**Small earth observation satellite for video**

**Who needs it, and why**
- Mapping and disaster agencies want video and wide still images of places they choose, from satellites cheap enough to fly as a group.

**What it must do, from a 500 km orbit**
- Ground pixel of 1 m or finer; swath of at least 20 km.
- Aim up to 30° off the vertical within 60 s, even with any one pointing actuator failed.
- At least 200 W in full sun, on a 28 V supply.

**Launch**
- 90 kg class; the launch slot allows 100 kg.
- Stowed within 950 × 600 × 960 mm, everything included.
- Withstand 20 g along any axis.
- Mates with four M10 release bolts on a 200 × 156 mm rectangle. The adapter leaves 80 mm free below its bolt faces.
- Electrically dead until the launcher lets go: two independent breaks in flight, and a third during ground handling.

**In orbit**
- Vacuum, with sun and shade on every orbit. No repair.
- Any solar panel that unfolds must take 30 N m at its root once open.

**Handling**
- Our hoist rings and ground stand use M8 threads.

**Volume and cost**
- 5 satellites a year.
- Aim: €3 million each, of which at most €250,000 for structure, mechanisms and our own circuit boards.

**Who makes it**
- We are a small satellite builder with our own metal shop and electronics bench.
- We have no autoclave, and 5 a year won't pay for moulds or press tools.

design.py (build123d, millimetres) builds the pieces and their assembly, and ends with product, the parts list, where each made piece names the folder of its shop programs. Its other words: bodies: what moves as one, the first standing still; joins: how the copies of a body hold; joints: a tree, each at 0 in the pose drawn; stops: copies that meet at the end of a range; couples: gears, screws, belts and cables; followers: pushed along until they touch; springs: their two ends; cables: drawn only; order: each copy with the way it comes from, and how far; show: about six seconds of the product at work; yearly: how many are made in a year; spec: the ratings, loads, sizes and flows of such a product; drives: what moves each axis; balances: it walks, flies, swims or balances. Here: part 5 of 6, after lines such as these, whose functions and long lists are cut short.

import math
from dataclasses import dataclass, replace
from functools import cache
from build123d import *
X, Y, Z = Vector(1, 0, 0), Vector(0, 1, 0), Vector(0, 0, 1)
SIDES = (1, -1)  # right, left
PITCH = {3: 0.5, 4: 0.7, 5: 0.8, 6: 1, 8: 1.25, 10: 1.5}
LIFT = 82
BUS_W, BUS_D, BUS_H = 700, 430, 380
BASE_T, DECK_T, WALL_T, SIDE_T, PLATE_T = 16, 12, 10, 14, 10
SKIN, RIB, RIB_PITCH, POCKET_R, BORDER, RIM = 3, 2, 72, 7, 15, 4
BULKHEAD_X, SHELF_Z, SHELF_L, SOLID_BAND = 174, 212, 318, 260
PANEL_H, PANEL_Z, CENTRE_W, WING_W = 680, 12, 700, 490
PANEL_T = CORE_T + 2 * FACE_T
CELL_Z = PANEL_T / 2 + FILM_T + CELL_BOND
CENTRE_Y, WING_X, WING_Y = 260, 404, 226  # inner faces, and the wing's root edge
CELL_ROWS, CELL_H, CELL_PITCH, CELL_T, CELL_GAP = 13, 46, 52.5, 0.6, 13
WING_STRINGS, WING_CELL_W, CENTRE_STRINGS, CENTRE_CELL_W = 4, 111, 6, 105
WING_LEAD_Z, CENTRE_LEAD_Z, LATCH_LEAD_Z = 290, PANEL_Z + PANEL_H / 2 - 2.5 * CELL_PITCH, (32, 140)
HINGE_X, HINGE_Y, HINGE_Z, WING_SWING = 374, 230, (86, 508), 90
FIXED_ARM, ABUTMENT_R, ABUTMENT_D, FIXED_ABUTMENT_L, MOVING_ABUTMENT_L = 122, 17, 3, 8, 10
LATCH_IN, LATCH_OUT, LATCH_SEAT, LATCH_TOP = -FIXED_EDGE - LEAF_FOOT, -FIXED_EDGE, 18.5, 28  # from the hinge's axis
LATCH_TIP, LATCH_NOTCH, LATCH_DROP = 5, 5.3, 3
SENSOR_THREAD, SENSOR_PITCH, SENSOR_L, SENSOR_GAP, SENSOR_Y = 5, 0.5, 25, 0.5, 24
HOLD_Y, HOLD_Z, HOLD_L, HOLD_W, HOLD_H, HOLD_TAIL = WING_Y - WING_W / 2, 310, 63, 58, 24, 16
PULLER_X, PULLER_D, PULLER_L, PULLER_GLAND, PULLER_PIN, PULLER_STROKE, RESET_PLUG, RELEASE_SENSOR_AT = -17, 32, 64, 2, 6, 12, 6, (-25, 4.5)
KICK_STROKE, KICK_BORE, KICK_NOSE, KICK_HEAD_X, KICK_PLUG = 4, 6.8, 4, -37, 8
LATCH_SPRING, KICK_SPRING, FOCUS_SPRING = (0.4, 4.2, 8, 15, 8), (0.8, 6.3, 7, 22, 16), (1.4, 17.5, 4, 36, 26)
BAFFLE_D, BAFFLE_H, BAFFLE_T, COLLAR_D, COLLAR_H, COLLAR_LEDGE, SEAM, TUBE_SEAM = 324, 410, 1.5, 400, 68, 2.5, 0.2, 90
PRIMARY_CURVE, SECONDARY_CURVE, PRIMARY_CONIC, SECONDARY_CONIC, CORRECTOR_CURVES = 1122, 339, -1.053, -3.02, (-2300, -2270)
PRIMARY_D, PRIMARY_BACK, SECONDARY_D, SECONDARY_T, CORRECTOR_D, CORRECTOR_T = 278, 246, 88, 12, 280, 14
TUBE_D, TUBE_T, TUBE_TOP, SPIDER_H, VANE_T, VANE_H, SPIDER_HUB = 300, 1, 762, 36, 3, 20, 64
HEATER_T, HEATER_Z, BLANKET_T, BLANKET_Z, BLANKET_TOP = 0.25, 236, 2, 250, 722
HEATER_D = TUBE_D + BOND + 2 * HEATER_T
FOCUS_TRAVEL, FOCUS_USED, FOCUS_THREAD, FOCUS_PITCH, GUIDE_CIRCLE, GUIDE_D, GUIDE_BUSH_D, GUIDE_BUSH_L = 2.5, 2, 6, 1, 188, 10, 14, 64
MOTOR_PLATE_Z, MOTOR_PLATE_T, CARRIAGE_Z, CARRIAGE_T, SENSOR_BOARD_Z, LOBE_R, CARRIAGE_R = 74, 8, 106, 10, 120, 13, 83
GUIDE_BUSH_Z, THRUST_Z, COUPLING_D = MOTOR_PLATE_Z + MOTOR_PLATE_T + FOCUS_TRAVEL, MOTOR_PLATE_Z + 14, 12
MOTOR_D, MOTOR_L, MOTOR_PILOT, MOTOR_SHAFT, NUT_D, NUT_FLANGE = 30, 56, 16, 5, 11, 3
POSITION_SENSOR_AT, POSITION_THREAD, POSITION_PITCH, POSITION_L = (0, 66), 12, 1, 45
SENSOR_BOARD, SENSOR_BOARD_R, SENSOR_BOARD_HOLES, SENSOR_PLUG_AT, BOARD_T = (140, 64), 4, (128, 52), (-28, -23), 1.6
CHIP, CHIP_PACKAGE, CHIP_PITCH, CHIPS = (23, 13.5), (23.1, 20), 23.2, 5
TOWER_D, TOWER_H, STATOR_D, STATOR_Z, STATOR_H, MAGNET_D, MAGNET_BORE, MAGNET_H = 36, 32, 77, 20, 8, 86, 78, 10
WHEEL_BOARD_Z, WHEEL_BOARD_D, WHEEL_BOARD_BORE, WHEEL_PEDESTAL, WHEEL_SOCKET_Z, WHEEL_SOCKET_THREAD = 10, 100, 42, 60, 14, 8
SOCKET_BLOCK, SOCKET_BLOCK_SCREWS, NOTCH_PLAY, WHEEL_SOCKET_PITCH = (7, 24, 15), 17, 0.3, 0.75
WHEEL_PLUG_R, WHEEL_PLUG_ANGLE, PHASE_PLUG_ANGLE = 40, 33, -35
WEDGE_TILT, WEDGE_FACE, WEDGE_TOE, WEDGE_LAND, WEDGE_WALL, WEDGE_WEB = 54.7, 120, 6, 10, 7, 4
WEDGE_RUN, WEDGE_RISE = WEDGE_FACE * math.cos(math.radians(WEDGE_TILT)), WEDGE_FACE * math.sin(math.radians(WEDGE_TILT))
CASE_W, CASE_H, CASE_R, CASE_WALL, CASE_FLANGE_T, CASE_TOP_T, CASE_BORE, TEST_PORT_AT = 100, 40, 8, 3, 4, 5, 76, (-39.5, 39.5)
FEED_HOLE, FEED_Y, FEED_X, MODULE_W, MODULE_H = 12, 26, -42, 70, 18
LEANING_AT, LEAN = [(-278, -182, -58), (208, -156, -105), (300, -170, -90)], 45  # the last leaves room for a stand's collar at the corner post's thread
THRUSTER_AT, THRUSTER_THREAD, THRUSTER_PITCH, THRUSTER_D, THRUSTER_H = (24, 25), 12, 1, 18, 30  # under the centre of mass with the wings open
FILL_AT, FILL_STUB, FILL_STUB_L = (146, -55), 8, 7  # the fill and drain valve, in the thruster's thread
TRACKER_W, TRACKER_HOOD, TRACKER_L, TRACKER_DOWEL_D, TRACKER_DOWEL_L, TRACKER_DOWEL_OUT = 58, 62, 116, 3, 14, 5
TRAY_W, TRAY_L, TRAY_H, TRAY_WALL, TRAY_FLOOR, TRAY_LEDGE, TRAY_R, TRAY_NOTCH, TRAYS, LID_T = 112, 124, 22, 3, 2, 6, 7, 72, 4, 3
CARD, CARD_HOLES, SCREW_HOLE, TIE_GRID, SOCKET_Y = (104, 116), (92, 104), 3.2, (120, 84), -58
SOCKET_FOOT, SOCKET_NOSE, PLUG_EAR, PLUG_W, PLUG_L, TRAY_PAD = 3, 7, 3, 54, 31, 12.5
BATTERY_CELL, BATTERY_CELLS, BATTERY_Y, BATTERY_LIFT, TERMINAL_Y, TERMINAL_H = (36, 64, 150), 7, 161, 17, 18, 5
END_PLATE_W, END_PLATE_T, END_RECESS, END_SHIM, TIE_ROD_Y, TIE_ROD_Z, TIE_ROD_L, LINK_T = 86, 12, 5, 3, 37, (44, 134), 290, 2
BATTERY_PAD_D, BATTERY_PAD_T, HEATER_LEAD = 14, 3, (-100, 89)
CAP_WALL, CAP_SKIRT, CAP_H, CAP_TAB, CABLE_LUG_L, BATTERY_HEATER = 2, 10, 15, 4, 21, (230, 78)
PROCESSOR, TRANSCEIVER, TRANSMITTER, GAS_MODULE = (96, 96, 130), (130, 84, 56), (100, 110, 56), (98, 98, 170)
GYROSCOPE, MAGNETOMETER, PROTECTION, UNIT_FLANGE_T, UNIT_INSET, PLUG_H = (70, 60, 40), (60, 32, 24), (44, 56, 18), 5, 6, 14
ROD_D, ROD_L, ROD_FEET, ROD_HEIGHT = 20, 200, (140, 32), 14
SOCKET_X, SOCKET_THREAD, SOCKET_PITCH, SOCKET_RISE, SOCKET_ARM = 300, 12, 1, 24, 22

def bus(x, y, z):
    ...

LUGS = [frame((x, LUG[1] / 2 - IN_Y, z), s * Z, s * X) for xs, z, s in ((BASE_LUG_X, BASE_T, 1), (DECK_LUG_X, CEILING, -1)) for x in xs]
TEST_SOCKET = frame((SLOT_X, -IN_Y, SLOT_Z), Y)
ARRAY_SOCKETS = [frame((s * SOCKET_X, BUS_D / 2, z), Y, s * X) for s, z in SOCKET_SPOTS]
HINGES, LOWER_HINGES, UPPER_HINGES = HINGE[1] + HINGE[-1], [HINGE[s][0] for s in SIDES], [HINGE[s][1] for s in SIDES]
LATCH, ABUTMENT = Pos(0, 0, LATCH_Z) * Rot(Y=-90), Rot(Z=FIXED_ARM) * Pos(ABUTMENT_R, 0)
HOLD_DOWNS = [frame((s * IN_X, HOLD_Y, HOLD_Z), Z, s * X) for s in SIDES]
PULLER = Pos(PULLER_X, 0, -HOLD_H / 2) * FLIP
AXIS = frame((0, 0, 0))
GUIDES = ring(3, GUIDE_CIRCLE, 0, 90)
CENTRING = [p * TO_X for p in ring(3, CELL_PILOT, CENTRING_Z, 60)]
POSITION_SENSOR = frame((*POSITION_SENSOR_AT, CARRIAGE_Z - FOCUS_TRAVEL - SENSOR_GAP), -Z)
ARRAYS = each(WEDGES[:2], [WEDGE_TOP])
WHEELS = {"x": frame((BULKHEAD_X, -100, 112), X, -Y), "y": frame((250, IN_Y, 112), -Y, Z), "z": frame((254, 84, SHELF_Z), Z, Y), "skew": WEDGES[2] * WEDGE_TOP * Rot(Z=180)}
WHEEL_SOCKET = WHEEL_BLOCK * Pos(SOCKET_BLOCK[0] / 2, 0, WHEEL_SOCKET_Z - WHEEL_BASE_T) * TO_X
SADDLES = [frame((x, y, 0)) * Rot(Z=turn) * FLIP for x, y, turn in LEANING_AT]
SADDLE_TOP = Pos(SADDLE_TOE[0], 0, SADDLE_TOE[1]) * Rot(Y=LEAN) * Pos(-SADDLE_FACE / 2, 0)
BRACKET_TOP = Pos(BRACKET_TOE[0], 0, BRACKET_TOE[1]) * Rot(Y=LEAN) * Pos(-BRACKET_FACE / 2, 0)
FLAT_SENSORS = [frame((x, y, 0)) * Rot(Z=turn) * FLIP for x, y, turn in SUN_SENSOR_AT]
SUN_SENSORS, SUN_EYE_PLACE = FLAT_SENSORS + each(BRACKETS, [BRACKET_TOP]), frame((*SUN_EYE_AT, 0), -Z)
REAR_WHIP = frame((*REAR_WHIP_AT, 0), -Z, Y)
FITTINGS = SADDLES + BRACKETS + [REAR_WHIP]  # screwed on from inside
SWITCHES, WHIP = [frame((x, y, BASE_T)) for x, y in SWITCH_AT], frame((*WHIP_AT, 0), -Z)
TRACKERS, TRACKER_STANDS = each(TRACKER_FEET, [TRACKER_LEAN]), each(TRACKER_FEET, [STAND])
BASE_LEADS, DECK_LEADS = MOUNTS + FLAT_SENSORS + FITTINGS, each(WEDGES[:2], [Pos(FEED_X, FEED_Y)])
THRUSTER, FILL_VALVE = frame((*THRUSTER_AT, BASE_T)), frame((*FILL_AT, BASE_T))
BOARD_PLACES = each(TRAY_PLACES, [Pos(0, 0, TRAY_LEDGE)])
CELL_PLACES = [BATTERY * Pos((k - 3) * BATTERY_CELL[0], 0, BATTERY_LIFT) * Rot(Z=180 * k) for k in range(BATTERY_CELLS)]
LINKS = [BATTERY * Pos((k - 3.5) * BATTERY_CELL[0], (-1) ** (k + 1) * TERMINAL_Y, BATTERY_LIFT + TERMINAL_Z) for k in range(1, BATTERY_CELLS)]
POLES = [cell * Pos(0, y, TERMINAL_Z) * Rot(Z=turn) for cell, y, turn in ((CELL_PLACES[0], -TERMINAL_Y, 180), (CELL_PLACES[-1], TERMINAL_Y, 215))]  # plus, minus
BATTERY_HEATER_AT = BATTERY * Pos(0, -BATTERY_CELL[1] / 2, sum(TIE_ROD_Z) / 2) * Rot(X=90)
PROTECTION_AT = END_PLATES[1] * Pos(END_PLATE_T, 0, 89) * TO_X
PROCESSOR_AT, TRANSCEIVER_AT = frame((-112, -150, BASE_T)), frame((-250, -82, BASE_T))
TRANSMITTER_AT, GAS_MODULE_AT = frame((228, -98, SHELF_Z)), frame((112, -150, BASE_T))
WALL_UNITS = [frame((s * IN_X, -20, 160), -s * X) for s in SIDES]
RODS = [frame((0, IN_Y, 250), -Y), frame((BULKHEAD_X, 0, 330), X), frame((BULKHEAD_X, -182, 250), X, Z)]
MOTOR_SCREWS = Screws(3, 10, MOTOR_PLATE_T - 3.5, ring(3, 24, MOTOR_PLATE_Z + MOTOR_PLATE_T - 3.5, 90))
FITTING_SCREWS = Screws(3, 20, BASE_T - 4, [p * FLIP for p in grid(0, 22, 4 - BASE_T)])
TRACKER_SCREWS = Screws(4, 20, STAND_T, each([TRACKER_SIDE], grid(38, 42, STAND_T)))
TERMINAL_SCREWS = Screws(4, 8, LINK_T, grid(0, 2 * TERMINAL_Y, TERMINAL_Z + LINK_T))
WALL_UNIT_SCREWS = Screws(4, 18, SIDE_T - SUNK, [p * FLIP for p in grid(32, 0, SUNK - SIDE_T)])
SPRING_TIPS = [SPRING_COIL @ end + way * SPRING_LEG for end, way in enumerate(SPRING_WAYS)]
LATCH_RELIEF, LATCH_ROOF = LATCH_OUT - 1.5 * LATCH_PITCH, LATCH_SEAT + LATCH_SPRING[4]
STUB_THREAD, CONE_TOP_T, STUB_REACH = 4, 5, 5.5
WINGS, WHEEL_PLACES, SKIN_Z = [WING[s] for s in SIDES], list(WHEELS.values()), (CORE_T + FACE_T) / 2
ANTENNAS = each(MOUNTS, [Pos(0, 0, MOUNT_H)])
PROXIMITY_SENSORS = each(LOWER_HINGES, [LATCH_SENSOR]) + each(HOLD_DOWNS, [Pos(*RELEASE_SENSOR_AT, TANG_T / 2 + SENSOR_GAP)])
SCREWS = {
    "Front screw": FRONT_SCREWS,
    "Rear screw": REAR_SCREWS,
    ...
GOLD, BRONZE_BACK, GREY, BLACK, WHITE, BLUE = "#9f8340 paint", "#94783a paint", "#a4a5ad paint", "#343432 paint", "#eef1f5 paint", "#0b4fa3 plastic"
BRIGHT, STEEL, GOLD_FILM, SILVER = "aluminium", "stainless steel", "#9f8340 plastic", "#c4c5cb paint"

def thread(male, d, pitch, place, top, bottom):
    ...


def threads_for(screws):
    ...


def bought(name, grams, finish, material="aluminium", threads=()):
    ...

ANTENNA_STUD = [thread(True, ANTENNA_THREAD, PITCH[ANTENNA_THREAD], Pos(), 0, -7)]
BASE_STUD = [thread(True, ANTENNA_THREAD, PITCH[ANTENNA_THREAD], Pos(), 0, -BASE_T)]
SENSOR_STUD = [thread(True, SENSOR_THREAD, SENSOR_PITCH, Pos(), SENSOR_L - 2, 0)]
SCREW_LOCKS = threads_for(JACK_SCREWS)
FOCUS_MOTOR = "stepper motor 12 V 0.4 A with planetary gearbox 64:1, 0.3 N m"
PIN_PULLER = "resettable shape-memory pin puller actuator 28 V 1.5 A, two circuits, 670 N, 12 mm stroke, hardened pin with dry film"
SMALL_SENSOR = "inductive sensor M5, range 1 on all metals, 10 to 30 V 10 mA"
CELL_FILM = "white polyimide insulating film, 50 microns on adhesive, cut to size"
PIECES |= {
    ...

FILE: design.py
    "Card socket": bought("D-sub 37 socket, 5 A a pin, with M3 screw locks", 20, STEEL, threads=SCREW_LOCKS),
    "Card plug": bought("D-sub 37 harness plug, 5 A a pin, with backshell", 25, STEEL),
    "Load socket": bought("high-density D-sub 62 socket, 5 A a pin, with M3 screw locks", 22, STEEL, threads=SCREW_LOCKS),
    "Load plug": bought("high-density D-sub 62 harness plug, 5 A a pin, with backshell", 27, STEEL),
    "Focus motor": bought(FOCUS_MOTOR, 150, STEEL, "steel", threads_for(MOTOR_SCREWS)),
    "Focus motor shaft": bought(FOCUS_MOTOR, 8, STEEL, "steel"),
    "Pin puller": bought(PIN_PULLER, 250, STEEL, "stainless steel"),
    "Puller pin": bought(PIN_PULLER, 10, STEEL, "stainless steel"),
    "Latch sensor": bought(SMALL_SENSOR, 5, STEEL, "stainless steel", SENSOR_STUD),
    "Proximity sensor": bought(SMALL_SENSOR, 5, STEEL, "stainless steel", SENSOR_STUD),
    "Position sensor": bought("analogue inductive sensor M12, range 6 on all metals, 10 to 30 V 10 mA", 25, STEEL, "stainless steel", [thread(True, POSITION_THREAD, POSITION_PITCH, Pos(), POSITION_L - 2, 0)]),
    "Separation switch": bought("plunger limit switch M8, normally closed, 28 V 2 A", 22, STEEL, "stainless steel", BASE_STUD),
    "Whip antenna": bought("UHF whip antenna with lead and SMP plug", 22, "#77777c paint", "stainless steel", BASE_STUD),
    "Command antenna": bought("S-band helix antenna in a radome, with lead and SMP plug", 45, "#cfcfd4 plastic", "PC", ANTENNA_STUD),
    "Navigation antenna": bought("GNSS helix antenna in a radome, with lead and SMP plug", 80, "#cfcfd4 plastic", "PC", ANTENNA_STUD),
    "Beacon antenna": bought("S-band sleeve antenna with choke, with lead and SMP plug", 50, SILVER, threads=ANTENNA_STUD),
    "Rear whip antenna": bought("VHF whip antenna on a matching box, with lead and SMP plug", 70, SILVER, threads=threads_for(FITTING_SCREWS)),
    "Radiator": bought("X-band helix antenna element with coaxial stud", 3, "#a4a5ad plastic", "PTFE", [thread(True, STUB_THREAD, PITCH[STUB_THREAD], Pos(), 0, -CONE_TOP_T)]),
    "Sun sensor": bought("digital sun sensor with two heads of 120 degrees, RS-485, 5 V 0.1 W", 60, SILVER),
    "Coarse sun sensor": bought("digital coarse sun sensor M8, 160 degrees, RS-485, 5 V 0.05 W", 18, "#8c8d96 paint", threads=BASE_STUD),

    "Star tracker": bought("star tracker with hood, 28 V 1.5 W", 480, "black paint", threads=threads_for(TRACKER_SCREWS)),
    "Alignment cube": bought("mirrored alignment cube 15", 8, "chrome", "glass"),
    "Gyroscope": bought("three-axis fibre gyroscope 28 V 4 W", 520, BLACK, threads=threads_for(WALL_UNIT_SCREWS)),
    "Magnetometer": bought("three-axis fluxgate magnetometer 28 V 0.5 W", 90, BRIGHT, threads=threads_for(WALL_UNIT_SCREWS)),
    "Torque rod": bought("magnetic torque rod 10 A m2, 28 V 1.5 W", 480, "#c8642a paint", "steel"),
    "Image processor": bought("image compression and storage unit, 1008 MB/s, 28 V 45 W", 2600, BLACK),
    "Transceiver": bought("S-band, UHF and VHF transceiver with GNSS receiver, 28 V 12 W", 1200, BLACK),
    "Transmitter": bought("X-band transmitter 450 Mbit/s, 28 V 35 W", 1200, BLACK),
    "Beam former": bought("X-band beam former, 16 channels, 28 V 15 W", 380, BRIGHT),
    "Cold-gas module": bought("cold-gas supply with tank, regulator, valve driver and CAN port, 28 V 8 W", 2900, STEEL, "titanium"),
    "Thruster": bought("cold-gas thruster with solenoid valve, 50 mN, 28 V 4 W", 70, STEEL, "stainless steel", [thread(True, THRUSTER_THREAD, THRUSTER_PITCH, Pos(), 0, -BASE_T)]),
    "Fill valve": bought("fill and drain valve for cold gas, bulkhead thread M12 x 1", 55, STEEL, "stainless steel",
                         [thread(True, THRUSTER_THREAD, THRUSTER_PITCH, Pos(), 0, -BASE_T), thread(True, FILL_STUB, 1, Pos(), -BASE_T, -BASE_T - FILL_STUB_L)]),
    "Valve cap": bought("sealing cap M8 x 1 for a fill and drain valve", 5, STEEL, "stainless steel", [thread(False, FILL_STUB, 1, Pos(), FILL_STUB_L + 1, 2)]),
    "Battery cell": bought("lithium-ion cell 3.7 V 20 Ah", 620, "#3f6fb0 plastic", threads=threads_for(TERMINAL_SCREWS)),
    "Battery protection": bought("battery protection and balancing unit with fuse, thermistor, charge input and a disconnect switch in the minus leg, 7S 28 V 20 A", 70, BLACK),
    "Cable lug": bought("insulated ring terminal M4, 6 mm2", 3, "copper", "copper"),
    "Battery heater": bought("polyimide foil heater 28 V 15 W with thermostat and thermal fuse", 14, "#c8842a plastic", "polyimide"),
    "Metering tube": bought(f"roll-wrapped carbon-fibre telescope tube {TUBE_D} x {TUBE_T}, cut to length", 800, "#232325 plastic", "carbon fibre"),
    "Tube heater": bought("polyimide foil heater 28 V 30 W with two thermistors, thermostat and thermal fuse", 170, "#c8842a plastic", "polyimide"),
    "Tube blanket": bought("multi-layer insulation blanket, ten layers, black outside", 130, BLACK, "polyimide"),
    "Battery blanket": bought("multi-layer insulation blanket, ten layers", 30, "#c8842a plastic", "polyimide"),
    "Centre film": bought(CELL_FILM, 60, "#eef1f5 plastic", "polyimide"),
    "Wing film": bought(CELL_FILM, 42, "#eef1f5 plastic", "polyimide"),
    "Centre core": bought("vented aluminium honeycomb core 9 mm, 72 kg/m3", 290, BRIGHT),
    "Wing core": bought("vented aluminium honeycomb core 9 mm, 72 kg/m3", 200, BRIGHT),
    "Centre string": bought("triple-junction solar column 105 wide, three strings of 17 cells, 42 V 0.6 A", 75, BLUE, "glass"),
    "Wing string": bought("triple-junction solar column 111 wide, three strings of 17 cells, 42 V 0.6 A", 80, BLUE, "glass"),
    "Primary mirror": bought(f"low-expansion glass mirror {PRIMARY_D}, concave R{PRIMARY_CURVE}, conic {PRIMARY_CONIC}", 3050, "chrome", "glass"),
    "Secondary mirror": bought(f"low-expansion glass mirror {SECONDARY_D}, convex R{SECONDARY_CURVE}, conic {SECONDARY_CONIC}", 160, "chrome", "glass"),
    "Corrector": bought("fused silica corrector lens 280, coated", 1900, "#2e1a45 plastic", "glass"),
    "Field lens": bought("fused silica plano-convex lens 108, R187, coated", 185, "clear", "glass"),
    "Middle field lens": bought("fused silica biconcave lens 112, R187 and R375, coated", 265, "clear", "glass"),
    "Last field lens": bought("fused silica biconcave lens 116, R135 and R405, coated", 335, "clear", "glass"),
    "Image sensor": bought("buttable CMOS image sensor 5120 x 3000, 4.5 micron pixels, 3.3 V 1 W", 6, "#30304a plastic", "ceramic"),
}


def copies(name, first, count=1):
    return [f"{name}-{first + k}" for k in range(count)]


def share(index, *names):
    """The copies that belong to one of several like units; a name may come with its number a unit."""
    counted = [(n, 1) if isinstance(n, str) else n for n in names]
    return [copy for name, count in counted for copy in copies(name, index * count + 1, count)]


def joined(how, host, *guests):
    return [[guest, host, how] for group in guests for guest in ([group] if isinstance(group, str) else group)]


def point(place, x=0, y=0, z=0):
    return tuple(round(v, 3) for v in (place * Pos(x, y, z)).position)


def heading(place, way=Z):
    return tuple(round(v, 5) for v in (place * Pos(way)).position - place.position)


HANDS = ("right", "left")
BUSHES = share(0, "Locating bush", "Floating bush") + share(1, "Locating bush", "Floating bush")
BASE_BUSHES, DECK_BUSHES = copies("Base bush", 1, len(BASE_LEADS)), copies("Deck bush", 1, len(DECK_LEADS))
LENS_COPIES = share(0, "Field lens", "Middle field lens", "Last field lens")
DOWELLED = {host: share(k, ("Locating dowel", 2)) for k, host in enumerate(share(0, ("Tracker stand", 2)))}
DOWELLED |= {host: [f"Locating dowel-{k + 5}", f"Diamond pin-{k + 1}"] for k, host in enumerate(share(0, "Right bulkhead", "Left bulkhead"))}
DOWELLED |= {f"Telescope leg-{k + 1}": [f"Locating dowel-{k + 7}", f"Locating dowel-{k + 10}"] for k in range(3)}
TRACKER_PINS = [share(k, "Tracker dowel", "Tracker diamond pin") for k in range(2)]
GUIDE_BUSHES, TRAY_COPIES = share(0, "Guide bush", "Slotted bush", "Clear bush"), share(0, "Power tray", ("Tray", TRAYS - 1))
CARDS = {"Power board-1": ["Load socket-1", "Card socket-1"], "Drive board-1": ["Card socket-2"], "Computer board-1": ["Card socket-3"], "Computer board-2": ["Card socket-4"]}
BODIES, JOINS, JOINTS, STOPS, SPRINGS, FOLLOWERS, DRIVES = {"bus": ["Base-1"]}, [], [], [], [], [], []

for i, (hand, side) in enumerate(zip(HANDS, SIDES)):
    hinge, hold, n = LOWER_HINGES[i], HOLD_DOWNS[i], i + 1
    BODIES[f"{hand} wing"] = share(i, "Wing frame", "Wing core", "Wing back", "Wing face", "Wing film", "Damper crank", "Tang", ("Tang screw", 2), "Tapped insert", ("Snubber", 2), ("Wing string", WING_STRINGS),
                                   ("Moving leaf", 2), ("Moving spring pin", 2), ("Moving leaf screw", 4), "Locating bush", "Floating bush")
    BODIES |= {f"{hand} release pin": [f"Puller pin-{n}"], f"{hand} plunger": [f"Kick plunger-{n}"]}
    JOINTS += [
        {"name": f"{hand} release", "type": "slide", "on": "bus", "moves": f"{hand} release pin", "at": point(hold * PULLER), "axis": (0, 0, -1), "range": [0, PULLER_STROKE]},
        {"name": f"{hand} wing", "type": "hinge", "on": "bus", "moves": f"{hand} wing", "at": point(hinge), "axis": (0, 0, side), "range": [0, WING_SWING],
         "after": {f"{hand} release": PULLER_STROKE}, "holds_by": [f"Puller pin-{n}", f"Tang-{n}"]},
        {"name": f"{hand} kick", "type": "slide", "on": "bus", "moves": f"{hand} plunger", "at": point(hold, KICK_HEAD_X), "axis": (side, 0, 0), "range": [0, KICK_STROKE]},
    ]
    STOPS += [{"joint": f"{hand} wing", "at": 0, "between": [f"Snubber-{2 * i + 1}", f"{hand.title()} wall-1"]},
              {"joint": f"{hand} wing", "at": WING_SWING, "between": [f"Moving leaf-{2 * i + 1}", f"Stop screw-{2 * i + 1}"]}]
    FOLLOWERS += [{"joint": f"{hand} kick", "between": [f"Kick plunger-{n}", f"Tang-{n}"], "toward": 1}]
    SPRINGS += [{"copy": f"Kick spring-{n}", "from": ["bus", point(hold, KICK_PLUG - HOLD_L)], "to": [f"{hand} plunger", point(hold, KICK_HEAD_X - 2)]}]
    DRIVES += [{"joint": f"{hand} release", "by": [f"Pin puller-{n}", f"Puller pin-{n}"], "rated": 670, "peak": 750, "speed": 240}]
    JOINS += joined("glue", f"Wing back-{n}", share(i, "Wing frame", "Wing core", "Tapped insert"))
    JOINS += joined("glue", f"Wing face-{n}", share(i, "Wing frame", "Wing core", "Tapped insert", "Wing film")) + joined("glue", f"Wing core-{n}", f"Tapped insert-{n}")
    JOINS += joined("glue", f"Wing film-{n}", share(i, ("Wing string", WING_STRINGS))) + joined("press", f"Hold-down block-{n}", share(i, ("Release bush", 2)))
    JOINS += joined("glue", f"{hand.title()} wall-1", f"{hand.title()} blanket-1")

for n, hinge in enumerate(HINGES, 1):
    hand, latch = HANDS[(n - 1) // 2], hinge * LATCH
    name = f"{hand} {('upper', 'lower')[n % 2]} latch"
    BODIES[f"{name} pin"] = [f"Latch pin-{n}"]
    JOINTS += [{"name": name, "type": "slide", "on": "bus", "moves": f"{name} pin", "at": point(latch, z=LATCH_SEAT), "axis": heading(latch, -Z), "range": [0, LATCH_DROP]}]
    FOLLOWERS += [{"joint": name, "between": [f"Latch pin-{n}", f"Moving leaf-{n}"], "toward": 1}]
    SPRINGS += [{"copy": f"Hinge spring-{n}", "from": ["bus", point(hinge, *SPRING_TIPS[0])], "to": [f"{hand} wing", point(hinge, *SPRING_TIPS[1])]},
                {"copy": f"Latch spring-{n}", "from": ["bus", point(latch, z=LATCH_ROOF)], "to": [f"{name} pin", point(latch, z=LATCH_SEAT)]}]

for i in range(4):
    JOINS += joined("press", f"Moving leaf-{i + 1}", BUSHES[i], f"Moving spring pin-{i + 1}") + joined("press", f"Fixed leaf-{i + 1}", f"Fixed spring pin-{i + 1}")
    JOINS += joined("press", f"Corner post-{i + 1}", f"Post dowel-{i + 1}", f"Post dowel-{i + 5}") + joined("press", f"Tracker stand-{i // 2 + 1}", TRACKER_PINS[i // 2][i % 2])
    JOINS += joined("glue", f"Battery plate-{i // 2 + 1}", f"Battery pad-{i + 1}")

for i, (axis, place) in enumerate(WHEELS.items()):
    BODIES[f"rotor {axis}"] = share(i, "Flywheel", "Wheel rotor", "Wheel shaft", "Inner spacer", "Shaft washer", "Shaft nut", ("Spindle inner ring", 2), ("Flywheel screw", 4))
    JOINTS += [{"name": f"wheel {axis}", "type": "hinge", "on": "bus", "moves": f"rotor {axis}", "at": point(place, z=STATOR_Z), "axis": heading(place)}]
    DRIVES += [{"joint": f"wheel {axis}", "by": share(i, "Wheel stator", "Wheel rotor"), "rated": 0.03, "peak": 0.05, "speed": 36000}]
    JOINS += joined("glue", f"Wheel base-{i + 1}", f"Wheel stator-{i + 1}") + joined("glue", f"Flywheel-{i + 1}", f"Wheel rotor-{i + 1}")

FOCUS_TURN, FOCUS_SHOWN = (360 * travel / FOCUS_PITCH for travel in (FOCUS_TRAVEL, FOCUS_USED))
BODIES["focus carriage"] = GUIDE_BUSHES + share(0, "Focus carriage", "Focus nut", "Sensor board", "Sensor cowl", ("Image sensor", CHIPS), ("Nut screw", 2), ("Sensor board screw", 4), ("Cowl screw", 3))
BODIES["focus screw"] = share(0, "Focus screw", "Focus motor shaft", "Focus set screw", "Thrust nut", "Bearing inner ring") + ["Shaft washer-5"]
JOINTS += [{"name": "focus screw", "type": "hinge", "on": "bus", "moves": "focus screw", "at": point(AXIS, z=MOTOR_PLATE_Z), "axis": (0, 0, -1), "range": [-FOCUS_TURN, FOCUS_TURN]},
           {"name": "focus", "type": "slide", "on": "bus", "moves": "focus carriage", "at": point(AXIS, z=CARRIAGE_Z), "axis": (0, 0, 1), "range": [-FOCUS_TRAVEL, FOCUS_TRAVEL]}]
STOPS += [{"joint": "focus", "at": -FOCUS_TRAVEL, "between": ["Guide bush-1", "Motor plate-1"]}, {"joint": "focus", "at": FOCUS_TRAVEL, "between": ["Guide bush-1", "Guide post-1"]}]
DRIVES += [{"joint": "focus screw", "by": ["Focus motor-1", "Focus motor shaft-1"], "rated": 0.3, "peak": 0.45, "speed": 90}]
SPRINGS += [{"copy": f"Focus spring-{k + 1}", "from": ["bus", point(AXIS * p, z=GUIDE_BUSH_Z + GUIDE_BUSH_L + FOCUS_SPRING[4])], "to": ["focus carriage", point(AXIS * p, z=GUIDE_BUSH_Z + GUIDE_BUSH_L)]} for k, p in enumerate(GUIDES)]

JOINS += [j for host in ("Centre back-1", "Centre face-1", "Centre core-1") for j in joined("glue", host, copies("Plain insert", 1, 6))] + joined("glue", "Centre back-1", "Centre frame-1", "Centre core-1")
JOINS += joined("glue", "Centre face-1", "Centre frame-1", "Centre core-1", "Centre film-1") + joined("glue", "Centre film-1", copies("Centre string", 1, CENTRE_STRINGS))
JOINS += joined("glue", "Baffle tube-1", "Baffle ring-1", "Baffle vane-1", "Baffle rim-1") + joined("glue", "Baffle ring-1", "Baffle collar-1") + joined("glue", "Deck-1", "Alignment cube-1")
JOINS += joined("glue", "Mirror hub-1", "Primary mirror-1", "Primary shade-1") + joined("glue", "Secondary cell-1", "Secondary mirror-1", "Secondary shade-1")
JOINS += joined("glue", "Lens barrel-1", LENS_COPIES) + joined("glue", "Battery cell-4", "Battery blanket-1") + [j for card, sockets in CARDS.items() for j in joined("solder", card, sockets)]
JOINS += joined("glue", "Metering tube-1", "Back plate-1", "Spider-1", "Tube heater-1") + joined("glue", "Tube heater-1", "Tube blanket-1")
JOINS += [j for host, dowels in DOWELLED.items() for j in joined("press", host, dowels)] + joined("glue", "Battery cell-4", "Battery heater-1")
JOINS += joined("glue", "Focus carriage-1", GUIDE_BUSHES, "Sensor board-1") + joined("solder", "Sensor board-1", copies("Image sensor", 1, CHIPS))
JOINS += [[f"Battery cell-{k}", f"Battery cell-{k + 1}", "glue"] for k in range(1, BATTERY_CELLS)]


# Order of assembly


def put(what, way, travel=60, **more):
    return [{"put": [what] if isinstance(what, str) else what, "from": tuple(way), "travel": travel, **more}]


def drive(name, first=1, count=None):
    """Screws go in along their own axes; those that point the same way share a step."""
    screws, steps = SCREWS[name], {}
    for k, place in list(enumerate(screws.places, 1))[first - 1:][:count]:
        steps.setdefault(heading(place), []).append(f"{name}-{k}")
    return [step for way, some in steps.items() for step in put(some, way, screws.length + 20)]


def group(name, first, *steps):
    return [{"group": name, "steps": [{"put": [first]}] + [step for some in steps for step in some]}]


def one_by_one(some, way, travel=60):
    return [step for copy in some for step in put(copy, way, travel)]


def wheel_steps(i):
    up, down, n = heading(WHEEL_PLACES[i]), heading(WHEEL_PLACES[i], -Z), i + 1
    bearing = lambda k: put([f"Spindle outer ring-{2 * i + k}", f"Spindle inner ring-{2 * i + k}"], up)
    return (group(f"flywheel {n}", f"Flywheel-{n}", put(f"Wheel rotor-{n}", down))
            + group(f"wheel socket {n}", f"Socket block-{n}", put(f"Wheel socket-{n}", heading(WHEEL_PLACES[i], X), 20))
            + group(f"wheel {n}", f"Wheel base-{n}", bearing(1), put(f"Outer spacer-{n}", up), put(f"Inner spacer-{n}", up), bearing(2), put(f"Bearing retainer-{n}", up), drive("Retainer screw", 3 * i + 1, 3),
                    put(f"Wheel board-{n}", up), drive("Wheel board screw", 3 * i + 1, 3), put(f"@wheel socket {n}", up), drive("Socket block screw", 2 * i + 1, 2),
                    put(f"Wheel stator-{n}", up), put(f"Wheel shaft-{n}", up), put(f"Shaft washer-{n}", down), put(f"Shaft nut-{n}", down),
                    put(f"@flywheel {n}", up), drive("Flywheel screw", 4 * i + 1, 4), put(f"Wheel cover-{n}", up), drive("Wheel cover screw", 3 * i + 1, 3)))


def wheel_on(i):
    return put(f"@wheel {i + 1}", heading(WHEEL_PLACES[i])) + drive("Wheel screw", 4 * i + 1, 4)


def sensor_steps(i):
    sensor = (copies("Latch sensor", 1, 2) + copies("Proximity sensor", 1, 2))[i]
    return group(f"sensor {i + 1}", sensor, put(f"Sensor nut-{i + 1}", heading(PROXIMITY_SENSORS[i], -Z), SENSOR_L))


def hinge_steps(i):
    place, n = HINGES[i], i + 1
    up, down, out, back = (heading(place, way) for way in (Z, -Z, X, -X))
    lower = put(f"@sensor {i // 2 + 1}", back) + put(share(i // 2, "Damper", "Damper crank"), up) + drive("Damper screw", i + 1, 2) if i % 2 == 0 else []
    return (group(f"moving leaf {n}", f"Moving leaf-{n}", put(BUSHES[i], down, 20), put(f"Moving spring pin-{n}", down, 20), put(f"Hinge spring-{n}", down, 20))
            + group(f"stop {n}", f"Stop screw-{n}", put(f"Stop nut-{n}", out, 20))
            + group(f"hinge {n}", f"Fixed leaf-{n}", put(f"@stop {n}", out, 30), put(f"@moving leaf {n}", out), put(f"Hinge pin-{n}", up), put(f"Hinge clip-{n}", heading(place * Rot(Z=FIXED_ARM), -X), 20),
                    put(f"Fixed spring pin-{n}", down, 20), one_by_one(share(i, "Latch pin", "Latch spring", "Latch barrel"), back, 30), lower))


def wing_steps(i):
    out, inward, n = SIDES[i] * X, -SIDES[i] * X, i + 1
    return group(f"wing {n}", f"Wing back-{n}", put(f"Wing frame-{n}", out), put(f"Wing core-{n}", out), put(f"Tapped insert-{n}", out), put(f"Wing face-{n}", out), put(f"Wing film-{n}", out),
                 put(share(i, ("Wing string", WING_STRINGS)), out), put(f"Tang-{n}", inward), drive("Tang screw", 2 * i + 1, 2))


def side_steps(i):
    inward, n = -SIDES[i] * X, i + 1
    return (group(f"hold-down {n}", f"Hold-down block-{n}", one_by_one(share(i, ("Release bush", 2))[::-1], -Z, 30), put(f"Kick plunger-{n}", inward), put(f"Kick spring-{n}", inward), put(f"Kick plug-{n}", inward),
                  put(share(i, "Pin puller", "Puller pin"), -Z), drive("Puller screw", 2 * i + 1, 2), put(f"@sensor {i + 3}", Z))
            + group(f"side {n}", f"{HANDS[i].title()} wall-1", put(f"@hold-down {n}", inward), drive("Hold-down screw", 2 * i + 1, 2),
                    put(("Gyroscope-1", "Magnetometer-1")[i], inward), drive("Wall unit screw", 2 * i + 1, 2)))


def array_steps(i):
    up, down, n = heading(ARRAYS[i]), heading(ARRAYS[i], -Z), i + 1
    return (group(f"array head {n}", f"Array case-{n}", put(f"Array cone-{n}", up), put(f"Beam former-{n}", down), drive("Cone screw", 4 * i + 1, 4), put(share(i, ("Radiator", 16)), up), put(f"Test port-{n}", up))
            + group(f"array {n}", f"Wedge-{n}", put(f"@array head {n}", up), drive("Case screw", 4 * i + 1, 4)))


def tray_steps(i):
    board, sockets = list(CARDS.items())[i]
    screws = drive("Socket screw", 2 * (i + (i > 0)) + 1, 2 * len(sockets))
    return group(f"card {i + 1}", board, put(sockets, Z)) + group(f"tray {i + 1}", TRAY_COPIES[i], put(f"@card {i + 1}", Z), drive("Card screw", 4 * i + 1, 4), screws)


def tracker_steps(i):
    stand, face = f"Tracker stand-{i + 1}", heading(TRACKER_STANDS[i], X)
    return group(f"tracker {i + 1}", stand, put(DOWELLED[stand], -Z), put(TRACKER_PINS[i], face), put(f"Star tracker-{i + 1}", face), drive("Tracker screw", 4 * i + 1, 4))


BENCH = [step for steps, count in ((wheel_steps, 4), (sensor_steps, 4), (hinge_steps, 4), (tray_steps, 4), (wing_steps, 2), (side_steps, 2), (array_steps, 2), (tracker_steps, 2)) for i in range(count) for step in steps(i)]
BENCH += [step for i in range(4) for step in group(f"post {i + 1}", f"Corner post-{i + 1}", put(f"Post dowel-{i + 1}", -Z), put(f"Post dowel-{i + 5}", Z))]
BENCH += [step for k in range(3) for step in group(f"leg {k + 1}", f"Telescope leg-{k + 1}", put(f"Locating dowel-{k + 7}", -Z), put(f"Locating dowel-{k + 10}", Z))]
BENCH += group("battery", "Battery plate-2", one_by_one(["Battery shim-2", *copies("Battery cell", 1, BATTERY_CELLS), "Battery shim-1", "Battery plate-1"], X), put(copies("Tie rod", 1, 4), X, TIE_ROD_L),
               put(copies("Tie nut", 1, 4), X), put(copies("Tie nut", 5, 4), -X), put("Battery heater-1", -Y), put("Battery protection-1", -X), drive("Protection screw"),
               put(copies("Cell link", 1, len(LINKS)) + copies("Cable lug", 1, 2), Z), drive("Terminal screw"), put("Terminal cover-1", Z), drive("Terminal cover screw"),
               put("Battery blanket-1", -Z, 180), put(copies("Battery pad", 1, 4), -Z, 20))
BENCH += group("skew", "Wedge-3", wheel_on(3))
BENCH += group("right bulkhead", "Right bulkhead-1", put(DOWELLED["Right bulkhead-1"], -Z), wheel_on(0), put(copies("Torque rod", 2, 2), X), drive("Rod screw", 5, 8))
BENCH += group("left bulkhead", "Left bulkhead-1", put(DOWELLED["Left bulkhead-1"], -Z))
BENCH += group("right shelf", "Right shelf-1", wheel_on(2), put("Transmitter-1", Z, 80), drive("Unit screw", 13, 4))
BENCH += group("left shelf", "Left shelf-1", put(copies("Stack stud", 1, 4), Z, 20), one_by_one([f"@tray {k + 1}" for k in range(TRAYS)] + ["Stack lid-1"], Z, 110),
               put(copies("Stack nut", 1, 4), Z, 20))
BENCH += group("rear", "Rear wall-1", wheel_on(1), put("Torque rod-1", -Y), drive("Rod screw", 1, 4), put(copies("Array socket", 1, len(ARRAY_SOCKETS)), Y), put(copies("Panel foot", 1, 6), Y), drive("Foot screw"))
BENCH += group("front", "Front wall-1", put("Test socket-1", Y), drive("Test socket screw"), put(copies("Wall lug", 1, len(LUGS)), Y), drive("Lug wall screw"))
BENCH += group("centre panel", "Centre back-1", put("Centre frame-1", Y), put("Centre core-1", Y), put(copies("Plain insert", 1, 6), Y), put("Centre face-1", Y), put("Centre film-1", Y), put(copies("Centre string", 1, CENTRE_STRINGS), Y))
BENCH += group("baffle", "Baffle ring-1", put("Baffle tube-1", Z), put("Baffle collar-1", Z, BAFFLE_H + 10), put("Baffle vane-1", Z), put("Baffle rim-1", Z))
BENCH += group("deck", "Deck-1", put(copies("Cleat", 3, 2), -Z), drive("Deck screw", 9), put(DECK_BUSHES, Z, 20), put("@baffle", Z), drive("Baffle screw"),
               put(["@array 1"], Z, 160), put(["@array 2"], Z, 160), drive("Wedge screw", 1, 8), put("Alignment cube-1", Z))
BENCH += group("lenses", "Lens barrel-1", one_by_one(share(0, "Field lens", "Long lens spacer", "Middle field lens", "Short lens spacer", "Last field lens", "Lens gasket", "Lens ring"), -Z, 100))
BENCH += group("focal plane", "Sensor board-1", one_by_one(copies("Image sensor", 1, CHIPS), Z))
BENCH += group("carriage", "Focus carriage-1", put(GUIDE_BUSHES, Z), put("Focus nut-1", -Z), drive("Nut screw"), put("@focal plane", Z), drive("Sensor board screw"),
               put("Sensor cowl-1", Z), drive("Cowl screw"))
BENCH += [{"group": "gearmotor", "steps": [{"put": ["Focus motor-1", "Focus motor shaft-1"]}] + put("Focus screw-1", Z)}]
BENCH += group("position sensor", "Position sensor-1", put("Position sensor nut-1", Z, POSITION_L))
BENCH += group("focus drive", "Motor plate-1", put("@gearmotor", -Z), drive("Motor screw"), put("Thrust housing-1", Z), put(["Bearing outer ring-1", "Bearing inner ring-1"], Z),
               put("Bearing retainer-5", Z), drive("Housing screw"), put("Shaft washer-5", Z), put("Thrust nut-1", Z), put("Focus set screw-1", X, 30), put("@position sensor", -Z))
BENCH += group("secondary", "Secondary cell-1", put("Secondary mirror-1", -Z), put("Mirror guard-1", -Z), drive("Guard screw"), put("Secondary shade-1", -Z), put(copies("Secondary shim", 1, 3), Z))
BENCH += group("front end", "Spider-1", put("@secondary", -Z), put(copies("Secondary washer", 1, 3), Z), drive("Secondary screw"),
               *[put(f"Centring screw-{k + 1}", heading(p), TUBE_D / 2) for k, p in enumerate(CENTRING)])
BENCH += group("telescope", "Back plate-1", put("Mirror hub-1", Z), drive("Hub screw"), put("@lenses", -Z), drive("Barrel screw"), put(copies("Guide post", 1, 3), -Z), put(copies("Focus spring", 1, 3), -Z, 100),
               put("@carriage", -Z, 100), put("@focus drive", -Z), drive("Guide screw"), put(copies("Leg pad", 1, 3), -Z), one_by_one([f"@leg {k + 1}" for k in range(3)], -Z, 200), drive("Back plate screw"),
               put("Primary mirror-1", Z), put("Primary shade-1", Z), put("Metering tube-1", Z, 300), one_by_one(["Tube heater-1", "Tube blanket-1"], Z, 540), put("@front end", Z, 190), drive("Tube screw"),
               one_by_one(["Corrector-1", "Corrector gasket-1", "Corrector ring-1"], Z), drive("Corrector screw"))

BUILD = [{"put": ["Base-1"]}] + put(BASE_BUSHES[-len(FITTINGS):], -Z, 20)
BUILD += put(share(0, ("Antenna saddle", 3), ("Sensor bracket", 2), "Rear whip antenna"), -Z) + drive("Fitting screw") + put(copies("Separation switch", 1, 2) + ["Thruster-1", "Fill valve-1"], Z)
BUILD += one_by_one([f"@post {k + 1}" for k in range(4)], Z) + drive("Post screw", 1, 4) + put(copies("Cleat", 1, 2), Z)
BUILD += put("Image processor-1", Z) + put("Transceiver-1", Z) + put("Cold-gas module-1", Z) + drive("Unit screw", 1, 12)
BUILD += put("@battery", Z, 220) + drive("Battery screw") + put("@tracker 1", Z, 160) + put("@tracker 2", Z, 160) + drive("Stand screw") + put("@skew", Z, 160) + drive("Wedge screw", 9, 4)
BUILD += put("@right bulkhead", Z, 380) + put("@left bulkhead", Z, 380) + drive("Base screw")
BUILD += put("@right shelf", X, 180) + put("@left shelf", -X, 180) + drive("Shelf screw")
BUILD += put(["Load plug-1", *copies("Card plug", 2, 3)], -Y, 20) + put("Card plug-1", Y, 20) + drive("Jackscrew")
BUILD += put("@telescope", Z, 380) + drive("Leg screw")
BUILD += put(copies("Separation foot", 1, 4), -Z) + drive("Separation foot screw") + put(["Whip antenna-1", "Coarse sun sensor-1"], -Z)
BUILD += put(BASE_BUSHES[:-len(FITTINGS)], -Z, 20) + put(copies("Antenna mount", 1, 5), -Z) + drive("Mount screw")
BUILD += [step for k, place in enumerate(SUN_SENSORS, 1) for step in put(f"Sun sensor-{k}", heading(place))] + drive("Sun sensor screw")
BUILD += put(copies("Command antenna", 1, 5), -Z, 20) + put("Beacon antenna-1", heading(SADDLES[2] * SADDLE_TOP), 20)
BUILD += [step for k in range(2) for step in put(f"Navigation antenna-{k + 1}", heading(SADDLES[k] * SADDLE_TOP), 20)]
BUILD += put("@deck", Z, 420) + drive("Post screw", 5, 4) + drive("Deck screw", 1, 8)
BUILD += put("@side 1", X, 80) + put("@side 2", -X, 80) + drive("Side screw") + drive("Bonding screw")
BUILD += put("@rear", Y, 80) + drive("Rear screw") + put("@front", -Y) + drive("Front screw") + drive("Lug screw")
BUILD += put("Right blanket-1", X) + put("Left blanket-1", -X) + drive("Earth screw") + put("Vent cap-1", -X, 30)
BUILD += put("@centre panel", Y) + drive("Panel screw")
BUILD += [step for k in range(4) for step in put(f"@hinge {k + 1}", heading(HINGES[k], X))] + drive("Fixed leaf screw")
BUILD += [step for i in range(2) for step in put(f"@wing {i + 1}", SIDES[i] * X, 120, aside={f"Puller pin-{i + 1}": (0, 0, -PULLER_STROKE)})] + drive("Moving leaf screw")
BUILD += put(copies("Snubber", 1, 2), X, 80) + put(copies("Snubber", 3, 2), -X, 80) + put(copies("Reset plug", 1, 2), Z, 20) + put("Valve cap-1", -Z, 20) + put("Test cover-1", -Y) + drive("Test cover screw")

# Harness. Inside the bus it is laced to the ribs and sleeved in the bulkheads' windows, which is not drawn

HARNESS_BEND, PLUG_PITCH, UNIT_PITCH = 3.2, 4, 10  # bends in diameters
POWER, DRIVE, COMPUTER_A, COMPUTER_B = BOARD_PLACES
SUPPLY, FIRING, SIGNAL, COAX = "#c9362c plastic", "#e0b81e plastic", "#e6e6e0 plastic", "#b9824a plastic"


def at(place, x=0, y=0, z=0):
    return Vector(point(place, x, y, z))


def laid(d, finish, corners, moving=("bus", 0)):
    """A cable from corner to corner, with round bends. So many of its first points lie on the moving body."""
    ways = [(b - a).normalized() for a, b in zip(corners, corners[1:])]
    stations = [(corners[0], ways[0])]
    for corner, before, after in zip(corners[1:], ways, ways[1:]):
        reach = HARNESS_BEND * d * math.tan(math.radians(before.get_angle(after)) / 2)
        stations += [(corner - before * reach, before), (corner + after * reach, after)] * (reach > 0.1)
    stations.append((corners[-1], ways[-1]))
    return {"d": d, "finish": finish, "through": [[moving[0] if k < moving[1] else "bus", point(Pos(p)), heading(Pos(), way)] for k, (p, way) in enumerate(stations)]}


def cable(d, finish, start, legs, end, **moving):
    """Legs such as "y-30 z320 x y" each move one coordinate on the bus; a bare letter goes to that of the end."""
    corners, end = [*start], end[::-1]
    for leg in legs.split():
        corner, k = list(corners[-1]), "xyz".index(leg[0])
        corner[k] = float(leg[1:]) + LIFT * (k == 2) if leg[1:] else list(end[0])[k]
        corners.append(Vector(corner))
    return laid(d, finish, corners[:-1] + end if legs else corners + end, **moving)


def card_plug(card, column, row=0):
    return [at(card, column * PLUG_PITCH, SOCKET_Y - PLUG_L, BOARD_T + 4 + row * 5)]


def supply_plug(column, row=0):
    """The power board's rear plug."""
    return card_plug(POWER * Rot(Z=180), column, row)


def unit_plug(place, size, column, side):
    return [at(place, column * UNIT_PITCH, side * size[1] / 4, size[2] + PLUG_H)]


def array_plug(k):
    return [at(ARRAY_SOCKETS[k], SOCKET_ARM, 0, SOCKET_RISE)]


def array_pins(k):
    return [at(ARRAY_SOCKETS[k], z=-WALL_T - 4)]


def wheel_plug(axis):
    return [at(WHEELS[axis] * WHEEL_SOCKET, z=z) for z in ((16, 34) if axis == "skew" else (16,))]


def tracker_plug(k):
    return [at(TRACKERS[k], z=TRACKER_L + PLUG_H + z) for z in (0, 8)]


def array_feed(k):
    """From the beam former through both holes of its wedge to the deck."""
    return [at(ARRAYS[k], 0, FEED_Y, CASE_H - CASE_TOP_T - MODULE_H), at(ARRAYS[k], 0, FEED_Y, (FEED_X + WEDGE_RUN / 2) / math.sin(math.radians(WEDGE_TILT)))]


def antenna_stud(place):
    return [at(place, z=-7)]


def saddle_stud(k):
    return [at(SADDLES[k] * SADDLE_TOP, z=-7), at(SADDLES[k] * SADDLE_TOP, z=-SADDLE_TOP.position.X / math.sin(math.radians(LEAN)))]


def sun_lead(k, side=0):
    """Where a second lead goes on to the next sensor, the two lie side by side in the bush."""
    place, bend = SUN_SENSORS[k], -BRACKET_TOP.position.X / math.sin(math.radians(LEAN))
    return [at(place, 0, 1.2 * side, z) for z in ((0,) if k < len(FLAT_SENSORS) else (0, bend))]


def sensor_tail(k):
    return [at(PROXIMITY_SENSORS[k], z=SENSOR_L)]


def rod_end(k, end):
    return [at(RODS[k], end * ROD_L / 2, 0, ROD_HEIGHT)]


def protection_post(end, y):
    return [at(PROTECTION_AT, end * PROTECTION[0] / 2, y, PROTECTION[2] / 2 + 1)]


def protection_face(y):
    return [at(PROTECTION_AT, 8 - PROTECTION[0] / 2, y, PROTECTION[2])]


def switch_top(k):
    return [at(SWITCHES[k], z=20)]


def test_plug(x):
    return [at(TEST_SOCKET, x, 0, 14)]


def wall_plug(k, size):
    return [at(WALL_UNITS[k], -size[0] / 2 - PLUG_H, 0, size[2] - 12)]


def puller_lead(k):
    return [at(HOLD_DOWNS[k] * PULLER, 0, 4.5, PULLER_L + PULLER_GLAND)]

def wing_cable(i):
    """Runs over the strings between two rows of cells, round the root edge, and twists along the hinge's axis."""
    side, face, z = SIDES[i], WING_X + PANEL_T / 2 + CELL_Z + CELL_T / 3 + 1, PANEL_Z + PANEL_H / 2 - 3.5 * CELL_PITCH
    first = WING_Y - WING_W / 2 - (WING_STRINGS - 1) / 2 * (WING_CELL_W + CELL_GAP) + WING_CELL_W / 2 - 1
    start = [bus(side * face, first, z), bus(side * face, HINGE_Y + 2, z), bus(side * HINGE_X, HINGE_Y, z)]
    start += [bus(side * HINGE_X, HINGE_Y, WING_LEAD_Z), bus(side * (BUS_W / 2 - 5), BUS_D / 2 + SOCKET_RISE, WING_LEAD_Z)]
    return laid(2, SIGNAL, start + array_plug(i), moving=(f"{HANDS[i]} wing", 5))


def centre_cable():
    face, edge = CENTRE_Y + PANEL_T / 2 + CELL_Z + CELL_T / 3 + 1.25, CENTRE_W / 2
    return cable(2.5, SIGNAL, [bus(3 - edge, face, CENTRE_LEAD_Z)], f"x{edge + 7} y x", array_plug(4))


def latch_cable(i):
    (tail,) = sensor_tail(i)
    bend = tail - SIDES[i] * 9 * X
    return laid(2, SIGNAL, [tail, bend, bus(bend.X, BUS_D / 2 + SOCKET_RISE, LATCH_LEAD_Z[i])] + array_plug(i + 2))


def battery_leads():
    """Under the terminal cover to the protection unit: plus, minus, a balancing lead from each link, and the thermistor's from the middle cell."""
    plus, minus = ([at(pole, x, 0, 3.25) for x in (CABLE_LUG_L, TERMINAL_Y / math.sin(math.radians(35)))] for pole in POLES)
    taps = [(at(link, z=LINK_T), (-1) ** (k + 1) * (8 - 1.5 * (k // 2))) for k, link in enumerate(LINKS)] + [(at(CELL_PLACES[3], 0, 3.5, BATTERY_CELL[2]), 3.5)]
    leads = [cable(5, SUPPLY, plus[:1], "x z", protection_post(-1, TERMINAL_Y)), cable(5, SUPPLY, minus, "x z", protection_post(-1, 0))]
    return leads + [cable(1, SIGNAL, [start], "z196 y x z" if k < len(LINKS) else "z196 x z", protection_post(-1, y)) for k, (start, y) in enumerate(taps)]


def thruster_lines():
    outlet, lead = ([at(GAS_MODULE_AT, x, GAS_MODULE[1] / 2, 17)] for x in (-6, 6))
    fill = cable(3.2, STEEL, [at(GAS_MODULE_AT, 13, GAS_MODULE[1] / 2 - 5, 17)], "x y", [at(FILL_VALVE, 0, -THRUSTER_D / 2, 17)])
    return [fill, cable(3.2, STEEL, outlet, "y x", [at(THRUSTER, THRUSTER_D / 2, 0, 17)]), cable(2, SUPPLY, lead, "y-80 z62 y-10 x y z", [at(THRUSTER, z=THRUSTER_H)])]


def wheel_leads(place):
    """Inside a wheel: from its socket and from its stator to the two plugs on its board."""
    inlet, phases = (place * Rot(Z=angle) * Pos(WHEEL_PLUG_R, 0, WHEEL_BOARD_Z + BOARD_T + 1.2) for angle in (WHEEL_PLUG_ANGLE, PHASE_PLUG_ANGLE))
    return [laid(1.6, SUPPLY, [at(place * WHEEL_SOCKET, z=-SOCKET_BLOCK[0]), at(place * WHEEL_SOCKET, z=-SOCKET_BLOCK[0] - 8), at(inlet, y=-13), at(inlet, y=-3)]),
            laid(1.6, SUPPLY, [at(phases, -8, 17, STATOR_Z - WHEEL_BOARD_Z - BOARD_T - 1.2), at(phases, -8, 17), at(phases, y=3)])]


def test_lead(place):
    """From the beam former's coupler to the test port."""
    (x, y), ceiling = TEST_PORT_AT, CASE_H - CASE_TOP_T
    low = ceiling - MODULE_H / 2
    return laid(1.2, COAX, [at(place, x, y, ceiling), at(place, x, y, low), at(place, x, 0, low), at(place, -MODULE_W / 2, 0, low)])


CABLES = [
    cable(4.5, SUPPLY, supply_plug(5), "y194 z180 x-186 z y x", protection_face(-4)),  # battery plus: eight wires
    cable(4.5, SUPPLY, supply_plug(3), "y200 z174 x-192 z y x", protection_face(-10)),  # battery minus: eight wires
    cable(3, SUPPLY, supply_plug(-6, 1), "y192 z y160 x y", array_pins(0)),  # right wing
    cable(3, SUPPLY, supply_plug(-4, 1), "y192 z y170 x y", array_pins(1)),  # left wing
    cable(3, SUPPLY, supply_plug(-5, 1), "y192 z285 y160 x z y", array_pins(4)),  # centre panel
    cable(3, SUPPLY, card_plug(POWER, -6, 1), "y-12 z y", card_plug(DRIVE, -6, 1)),  # drive board
    cable(3, SUPPLY, card_plug(POWER, -5, 1), "y-12 z y", card_plug(COMPUTER_A, -5)),  # first computer: supply and both CAN buses
    cable(3, SUPPLY, card_plug(POWER, -5), "y-30 z y", card_plug(COMPUTER_B, -5)),  # second computer: supply and both CAN buses
    cable(3, SUPPLY, card_plug(POWER, 1), "y-40 x-225 y-60 z245 x z y", card_plug(COMPUTER_A, 1)),  # attitude units' supply
    cable(3, SIGNAL, card_plug(COMPUTER_A, 0), "y-14 z y", card_plug(COMPUTER_B, 0)),  # cross-strap of the four serial lines
    cable(3.5, SUPPLY, card_plug(POWER, 2, 1), "y-20 x-180 y155 z285 x180 z220 x y z", wheel_plug("y")),  # wheel y
    cable(3.5, SUPPLY, card_plug(POWER, 1, 1), "y-30 x-180 z290 y155 x185 z y180 x y", wheel_plug("z")),  # wheel z
    cable(3.5, SUPPLY, card_plug(POWER, 0, 1), "y-35 x-180 z295 y155 x160 y120 z170 x y z", wheel_plug("skew")),  # skew wheel
    cable(3.5, SUPPLY, card_plug(POWER, -1, 1), "y-40 x-180 z280 y-155 x215 y-200 x z y", wheel_plug("x")),  # wheel x
    cable(3.5, SUPPLY, card_plug(POWER, -2, 1), "y-45 x-185 z280 y-160 x180 z305 y x z", unit_plug(TRANSMITTER_AT, TRANSMITTER, -2, 1)),  # transmitter
    cable(3.5, SUPPLY, card_plug(POWER, -3, 1), "y-50 x-190 z280 y x z", unit_plug(PROCESSOR_AT, PROCESSOR, -2, -1)),  # image processor
    cable(3, FIRING, card_plug(POWER, -4, 1), "y-55 x-205 z285 x-180 y-155 x z220 y z", puller_lead(0)),  # right pin puller
    cable(2.5, FIRING, card_plug(POWER, -6), "y x z", puller_lead(1)),  # left pin puller
    cable(3, SUPPLY, card_plug(POWER, 0), "y-60 x-205 z290 x-180 y-155 x85 y-130 z185 y z x", [at(GAS_MODULE_AT, -13, GAS_MODULE[1] / 2 - 5, 17)]),  # cold-gas module: supply and CAN
    cable(3, SUPPLY, card_plug(POWER, -2), "y-165 x-315 z105 y x z", unit_plug(TRANSCEIVER_AT, TRANSCEIVER, -3, -1)),  # transceiver
    cable(2.5, FIRING, test_plug(23), "y-180 z35 x-180 y x z", protection_post(1, 14)),  # safety pin
    cable(3, SUPPLY, test_plug(-22), "y-180 z30 x-180 y z50 x z", protection_post(1, -14)),  # umbilical: charging and cell voltages
    cable(2.5, FIRING, supply_plug(-2, 1), "y192 z300 y157 x-160 z50 y x z", switch_top(1)),  # front separation switch
    cable(2.5, FIRING, supply_plug(-1, 1), "y186 z290 x-160 z45 y x z", switch_top(0)),  # rear separation switch
    cable(2.5, SUPPLY, card_plug(POWER, 5), f"y-10 z240 x-200 z280 x-180 y x-118 y105 z x{HEATER_LEAD[0]} y x", [at(BATTERY_HEATER_AT, -12, 0, 4)]),  # battery heater
    cable(3, SUPPLY, card_plug(DRIVE, 2, 1), "y-30 z280 x-195 y-180 x z y", [at(AXIS, 0, -HEATER_D / 2, (HEATER_Z + BLANKET_Z) / 2)]),  # tube heater and thermistors
    cable(3, SUPPLY, card_plug(DRIVE, 6, 1), "y-15 z285 x-180 y150 x-110 z y x", rod_end(0, -1)),  # torque rod x
    cable(3, SUPPLY, card_plug(DRIVE, 5, 1), "y-15 z300 x-180 y155 x z y", rod_end(1, 1)),  # torque rod y
    cable(3, SUPPLY, card_plug(DRIVE, 4, 1), "y-165 x-185 z280 x z195 y-125 z165 y-150 z140 y z", rod_end(2, -1)),  # torque rod z
    cable(3, SUPPLY, card_plug(DRIVE, 1), "y-125 z300 x-160 z y x", [at(AXIS, -MOTOR_D / 2 - 7, 0, MOTOR_PLATE_Z - 42)]),  # focus motor
    cable(2.5, SIGNAL, card_plug(DRIVE, 0), "y-130 z300 x-160 y z45 x z", [at(POSITION_SENSOR, z=POSITION_L)]),  # focus position sensor
    cable(2.5, SIGNAL, card_plug(DRIVE, 3, 1), "y-165 z285 x z355 y z", sensor_tail(2)),  # right release sensor
    cable(2.5, SIGNAL, card_plug(DRIVE, -4, 1), "y z355 x z", sensor_tail(3)),  # left release sensor
    cable(2.5, SIGNAL, card_plug(DRIVE, 6), "y-20 z305 x-180 y160 x180 y190 z x y", array_pins(2)),  # right latch sensor
    cable(2.5, SIGNAL, card_plug(DRIVE, -3), "y-20 x z220 x-320 y155 x y175 z y", array_pins(3)),  # left latch sensor
    cable(2, SIGNAL, card_plug(DRIVE, 5), "y-20 z290 y-165 x265 y-200 z25 y x z", sun_lead(4, -1)),  # right leaning sun sensor
    cable(2, SIGNAL, sun_lead(4, 1), "z35 y-150 x y z", sun_lead(0)),  # on to the front sun sensor
    cable(2, SIGNAL, card_plug(DRIVE, 4), "y-55 x-210 z295 y-175 z45 x y z", sun_lead(5, 1)),  # left leaning sun sensor
    cable(2, SIGNAL, sun_lead(5, -1), "z30 x y z", [at(SUN_EYE_PLACE, z=-BASE_T)]),  # on to the coarse sun sensor
    cable(2, SIGNAL, card_plug(DRIVE, 3), "y-10 z215 x-180 y185 z180 x-160 z205 x160 z35 y x z", sun_lead(1, 1)),  # rear right sun sensor
    cable(2, SIGNAL, sun_lead(1, -1), "z26 y180 x y z", sun_lead(2)),  # on to its neighbour
    cable(2, SIGNAL, card_plug(DRIVE, 2), "y-35 z310 x-182 y197 z26 x y z", sun_lead(3)),  # rear left sun sensor
    cable(3.5, SIGNAL, card_plug(COMPUTER_A, -1), "y-170 z190 x y z", tracker_plug(0)),  # star tracker
    cable(3.5, SIGNAL, card_plug(COMPUTER_A, -2), "y-165 z195 x y z", tracker_plug(1)),  # star tracker
    cable(3, SIGNAL, card_plug(COMPUTER_A, 4), "y-170 z295 x180 z195 y-80 x z y", wall_plug(0, GYROSCOPE)),  # gyroscope
    cable(3, SIGNAL, card_plug(COMPUTER_A, -3), "y-170 z y-80 x y", wall_plug(1, MAGNETOMETER)),  # magnetometer
    cable(3, SIGNAL, card_plug(COMPUTER_B, -3), "y-50 x-295 z265 x y-170 z160 y z", unit_plug(TRANSCEIVER_AT, TRANSCEIVER, -2, -1)),  # commands and telemetry
    cable(3, SIGNAL, card_plug(COMPUTER_B, 2), "y-25 z320 y z295 x z", unit_plug(PROCESSOR_AT, PROCESSOR, -1, -1)),  # camera control
    cable(3, SIGNAL, card_plug(COMPUTER_B, -2), "y-170 x-305 z x y", test_plug(-2)),  # umbilical: data
    cable(3.5, SIGNAL, unit_plug(PROCESSOR_AT, PROCESSOR, 2, -1), "z295 x160 z330 y x z", unit_plug(TRANSMITTER_AT, TRANSMITTER, -2, -1)),  # images to the transmitter
    cable(0.8, SIGNAL, [at(AXIS, *SENSOR_PLUG_AT, SENSOR_BOARD_Z + BOARD_T + 6)], "z131 y-40 z115.5 y-95 z175 x y z", unit_plug(PROCESSOR_AT, PROCESSOR, -1, 1), moving=("focus carriage", 7)),  # focal plane, flat
    cable(3.5, COAX, unit_plug(TRANSMITTER_AT, TRANSMITTER, 2, -1), "z325 x210 y x z", array_feed(0)),  # downlink array
    cable(3.5, COAX, unit_plug(TRANSMITTER_AT, TRANSMITTER, 2, 1), "z350 x295 y x z", array_feed(1)),  # downlink array
    cable(2.5, COAX, unit_plug(TRANSCEIVER_AT, TRANSCEIVER, 4, -1), "z95 x-180 z55 y-30 x-150 y-95 x-30 y x z", antenna_stud(ANTENNAS[0])),  # command antenna
    cable(2.5, COAX, unit_plug(TRANSCEIVER_AT, TRANSCEIVER, 2, 1), "z105 x z40 y z", antenna_stud(ANTENNAS[1])),  # command antenna
    cable(2.5, COAX, unit_plug(TRANSCEIVER_AT, TRANSCEIVER, 3, 1), "z95 y-30 z45 x y z", antenna_stud(ANTENNAS[2])),  # command antenna
    cable(2.5, COAX, unit_plug(TRANSCEIVER_AT, TRANSCEIVER, -2, 1), "z95 x-310 z30 y x z", antenna_stud(ANTENNAS[3])),  # command antenna
    cable(2.5, COAX, unit_plug(TRANSCEIVER_AT, TRANSCEIVER, 4, 1), "z95 y-25 x-155 z25 x-70 y x z", antenna_stud(ANTENNAS[4])),  # command antenna
    cable(2.5, COAX, unit_plug(TRANSCEIVER_AT, TRANSCEIVER, -4, -1), "z100 x-315 y x z", saddle_stud(0)),  # navigation antenna
    cable(2.5, COAX, unit_plug(TRANSCEIVER_AT, TRANSCEIVER, 2, -1), "z105 x-180 y-30 z50 x y z", saddle_stud(1)),  # navigation antenna
    cable(2.5, COAX, unit_plug(TRANSCEIVER_AT, TRANSCEIVER, 1, -1), "z100 y-25 x-150 z40 x180 y x z", saddle_stud(2)),  # beacon antenna
    cable(2.5, COAX, unit_plug(TRANSCEIVER_AT, TRANSCEIVER, 3, -1), "z100 x-180 y-50 z70 y-30 x y z", [at(WHIP, z=-BASE_T)]),  # whip
    cable(2.5, COAX, unit_plug(TRANSCEIVER_AT, TRANSCEIVER, 1, 1), "z95 y-18 x-148 z25 x y z", [at(REAR_WHIP)]),  # rear whip
    cable(6, "copper", [at(AXIS, -CARRIAGE_R, 0, CARRIAGE_Z + CARRIAGE_T / 2)], "x-105 z x", [bus(SKIN - BULKHEAD_X, 0, 152)], moving=("focus carriage", 1)),  # heat strap
    wing_cable(0),
    wing_cable(1),
    centre_cable(),
    latch_cable(0),
    latch_cable(1),
    *battery_leads(),
    *thruster_lines(),
    *[test_lead(place) for place in ARRAYS],
    *[lead for place in WHEEL_PLACES for lead in wheel_leads(place)],
]

SPIN = {f"wheel {axis}": turn for axis, turn in zip(WHEELS, (1440, -1080, 1800, -720))}
product = {
    "name": "Video imaging satellite",
    "yearly": 5,
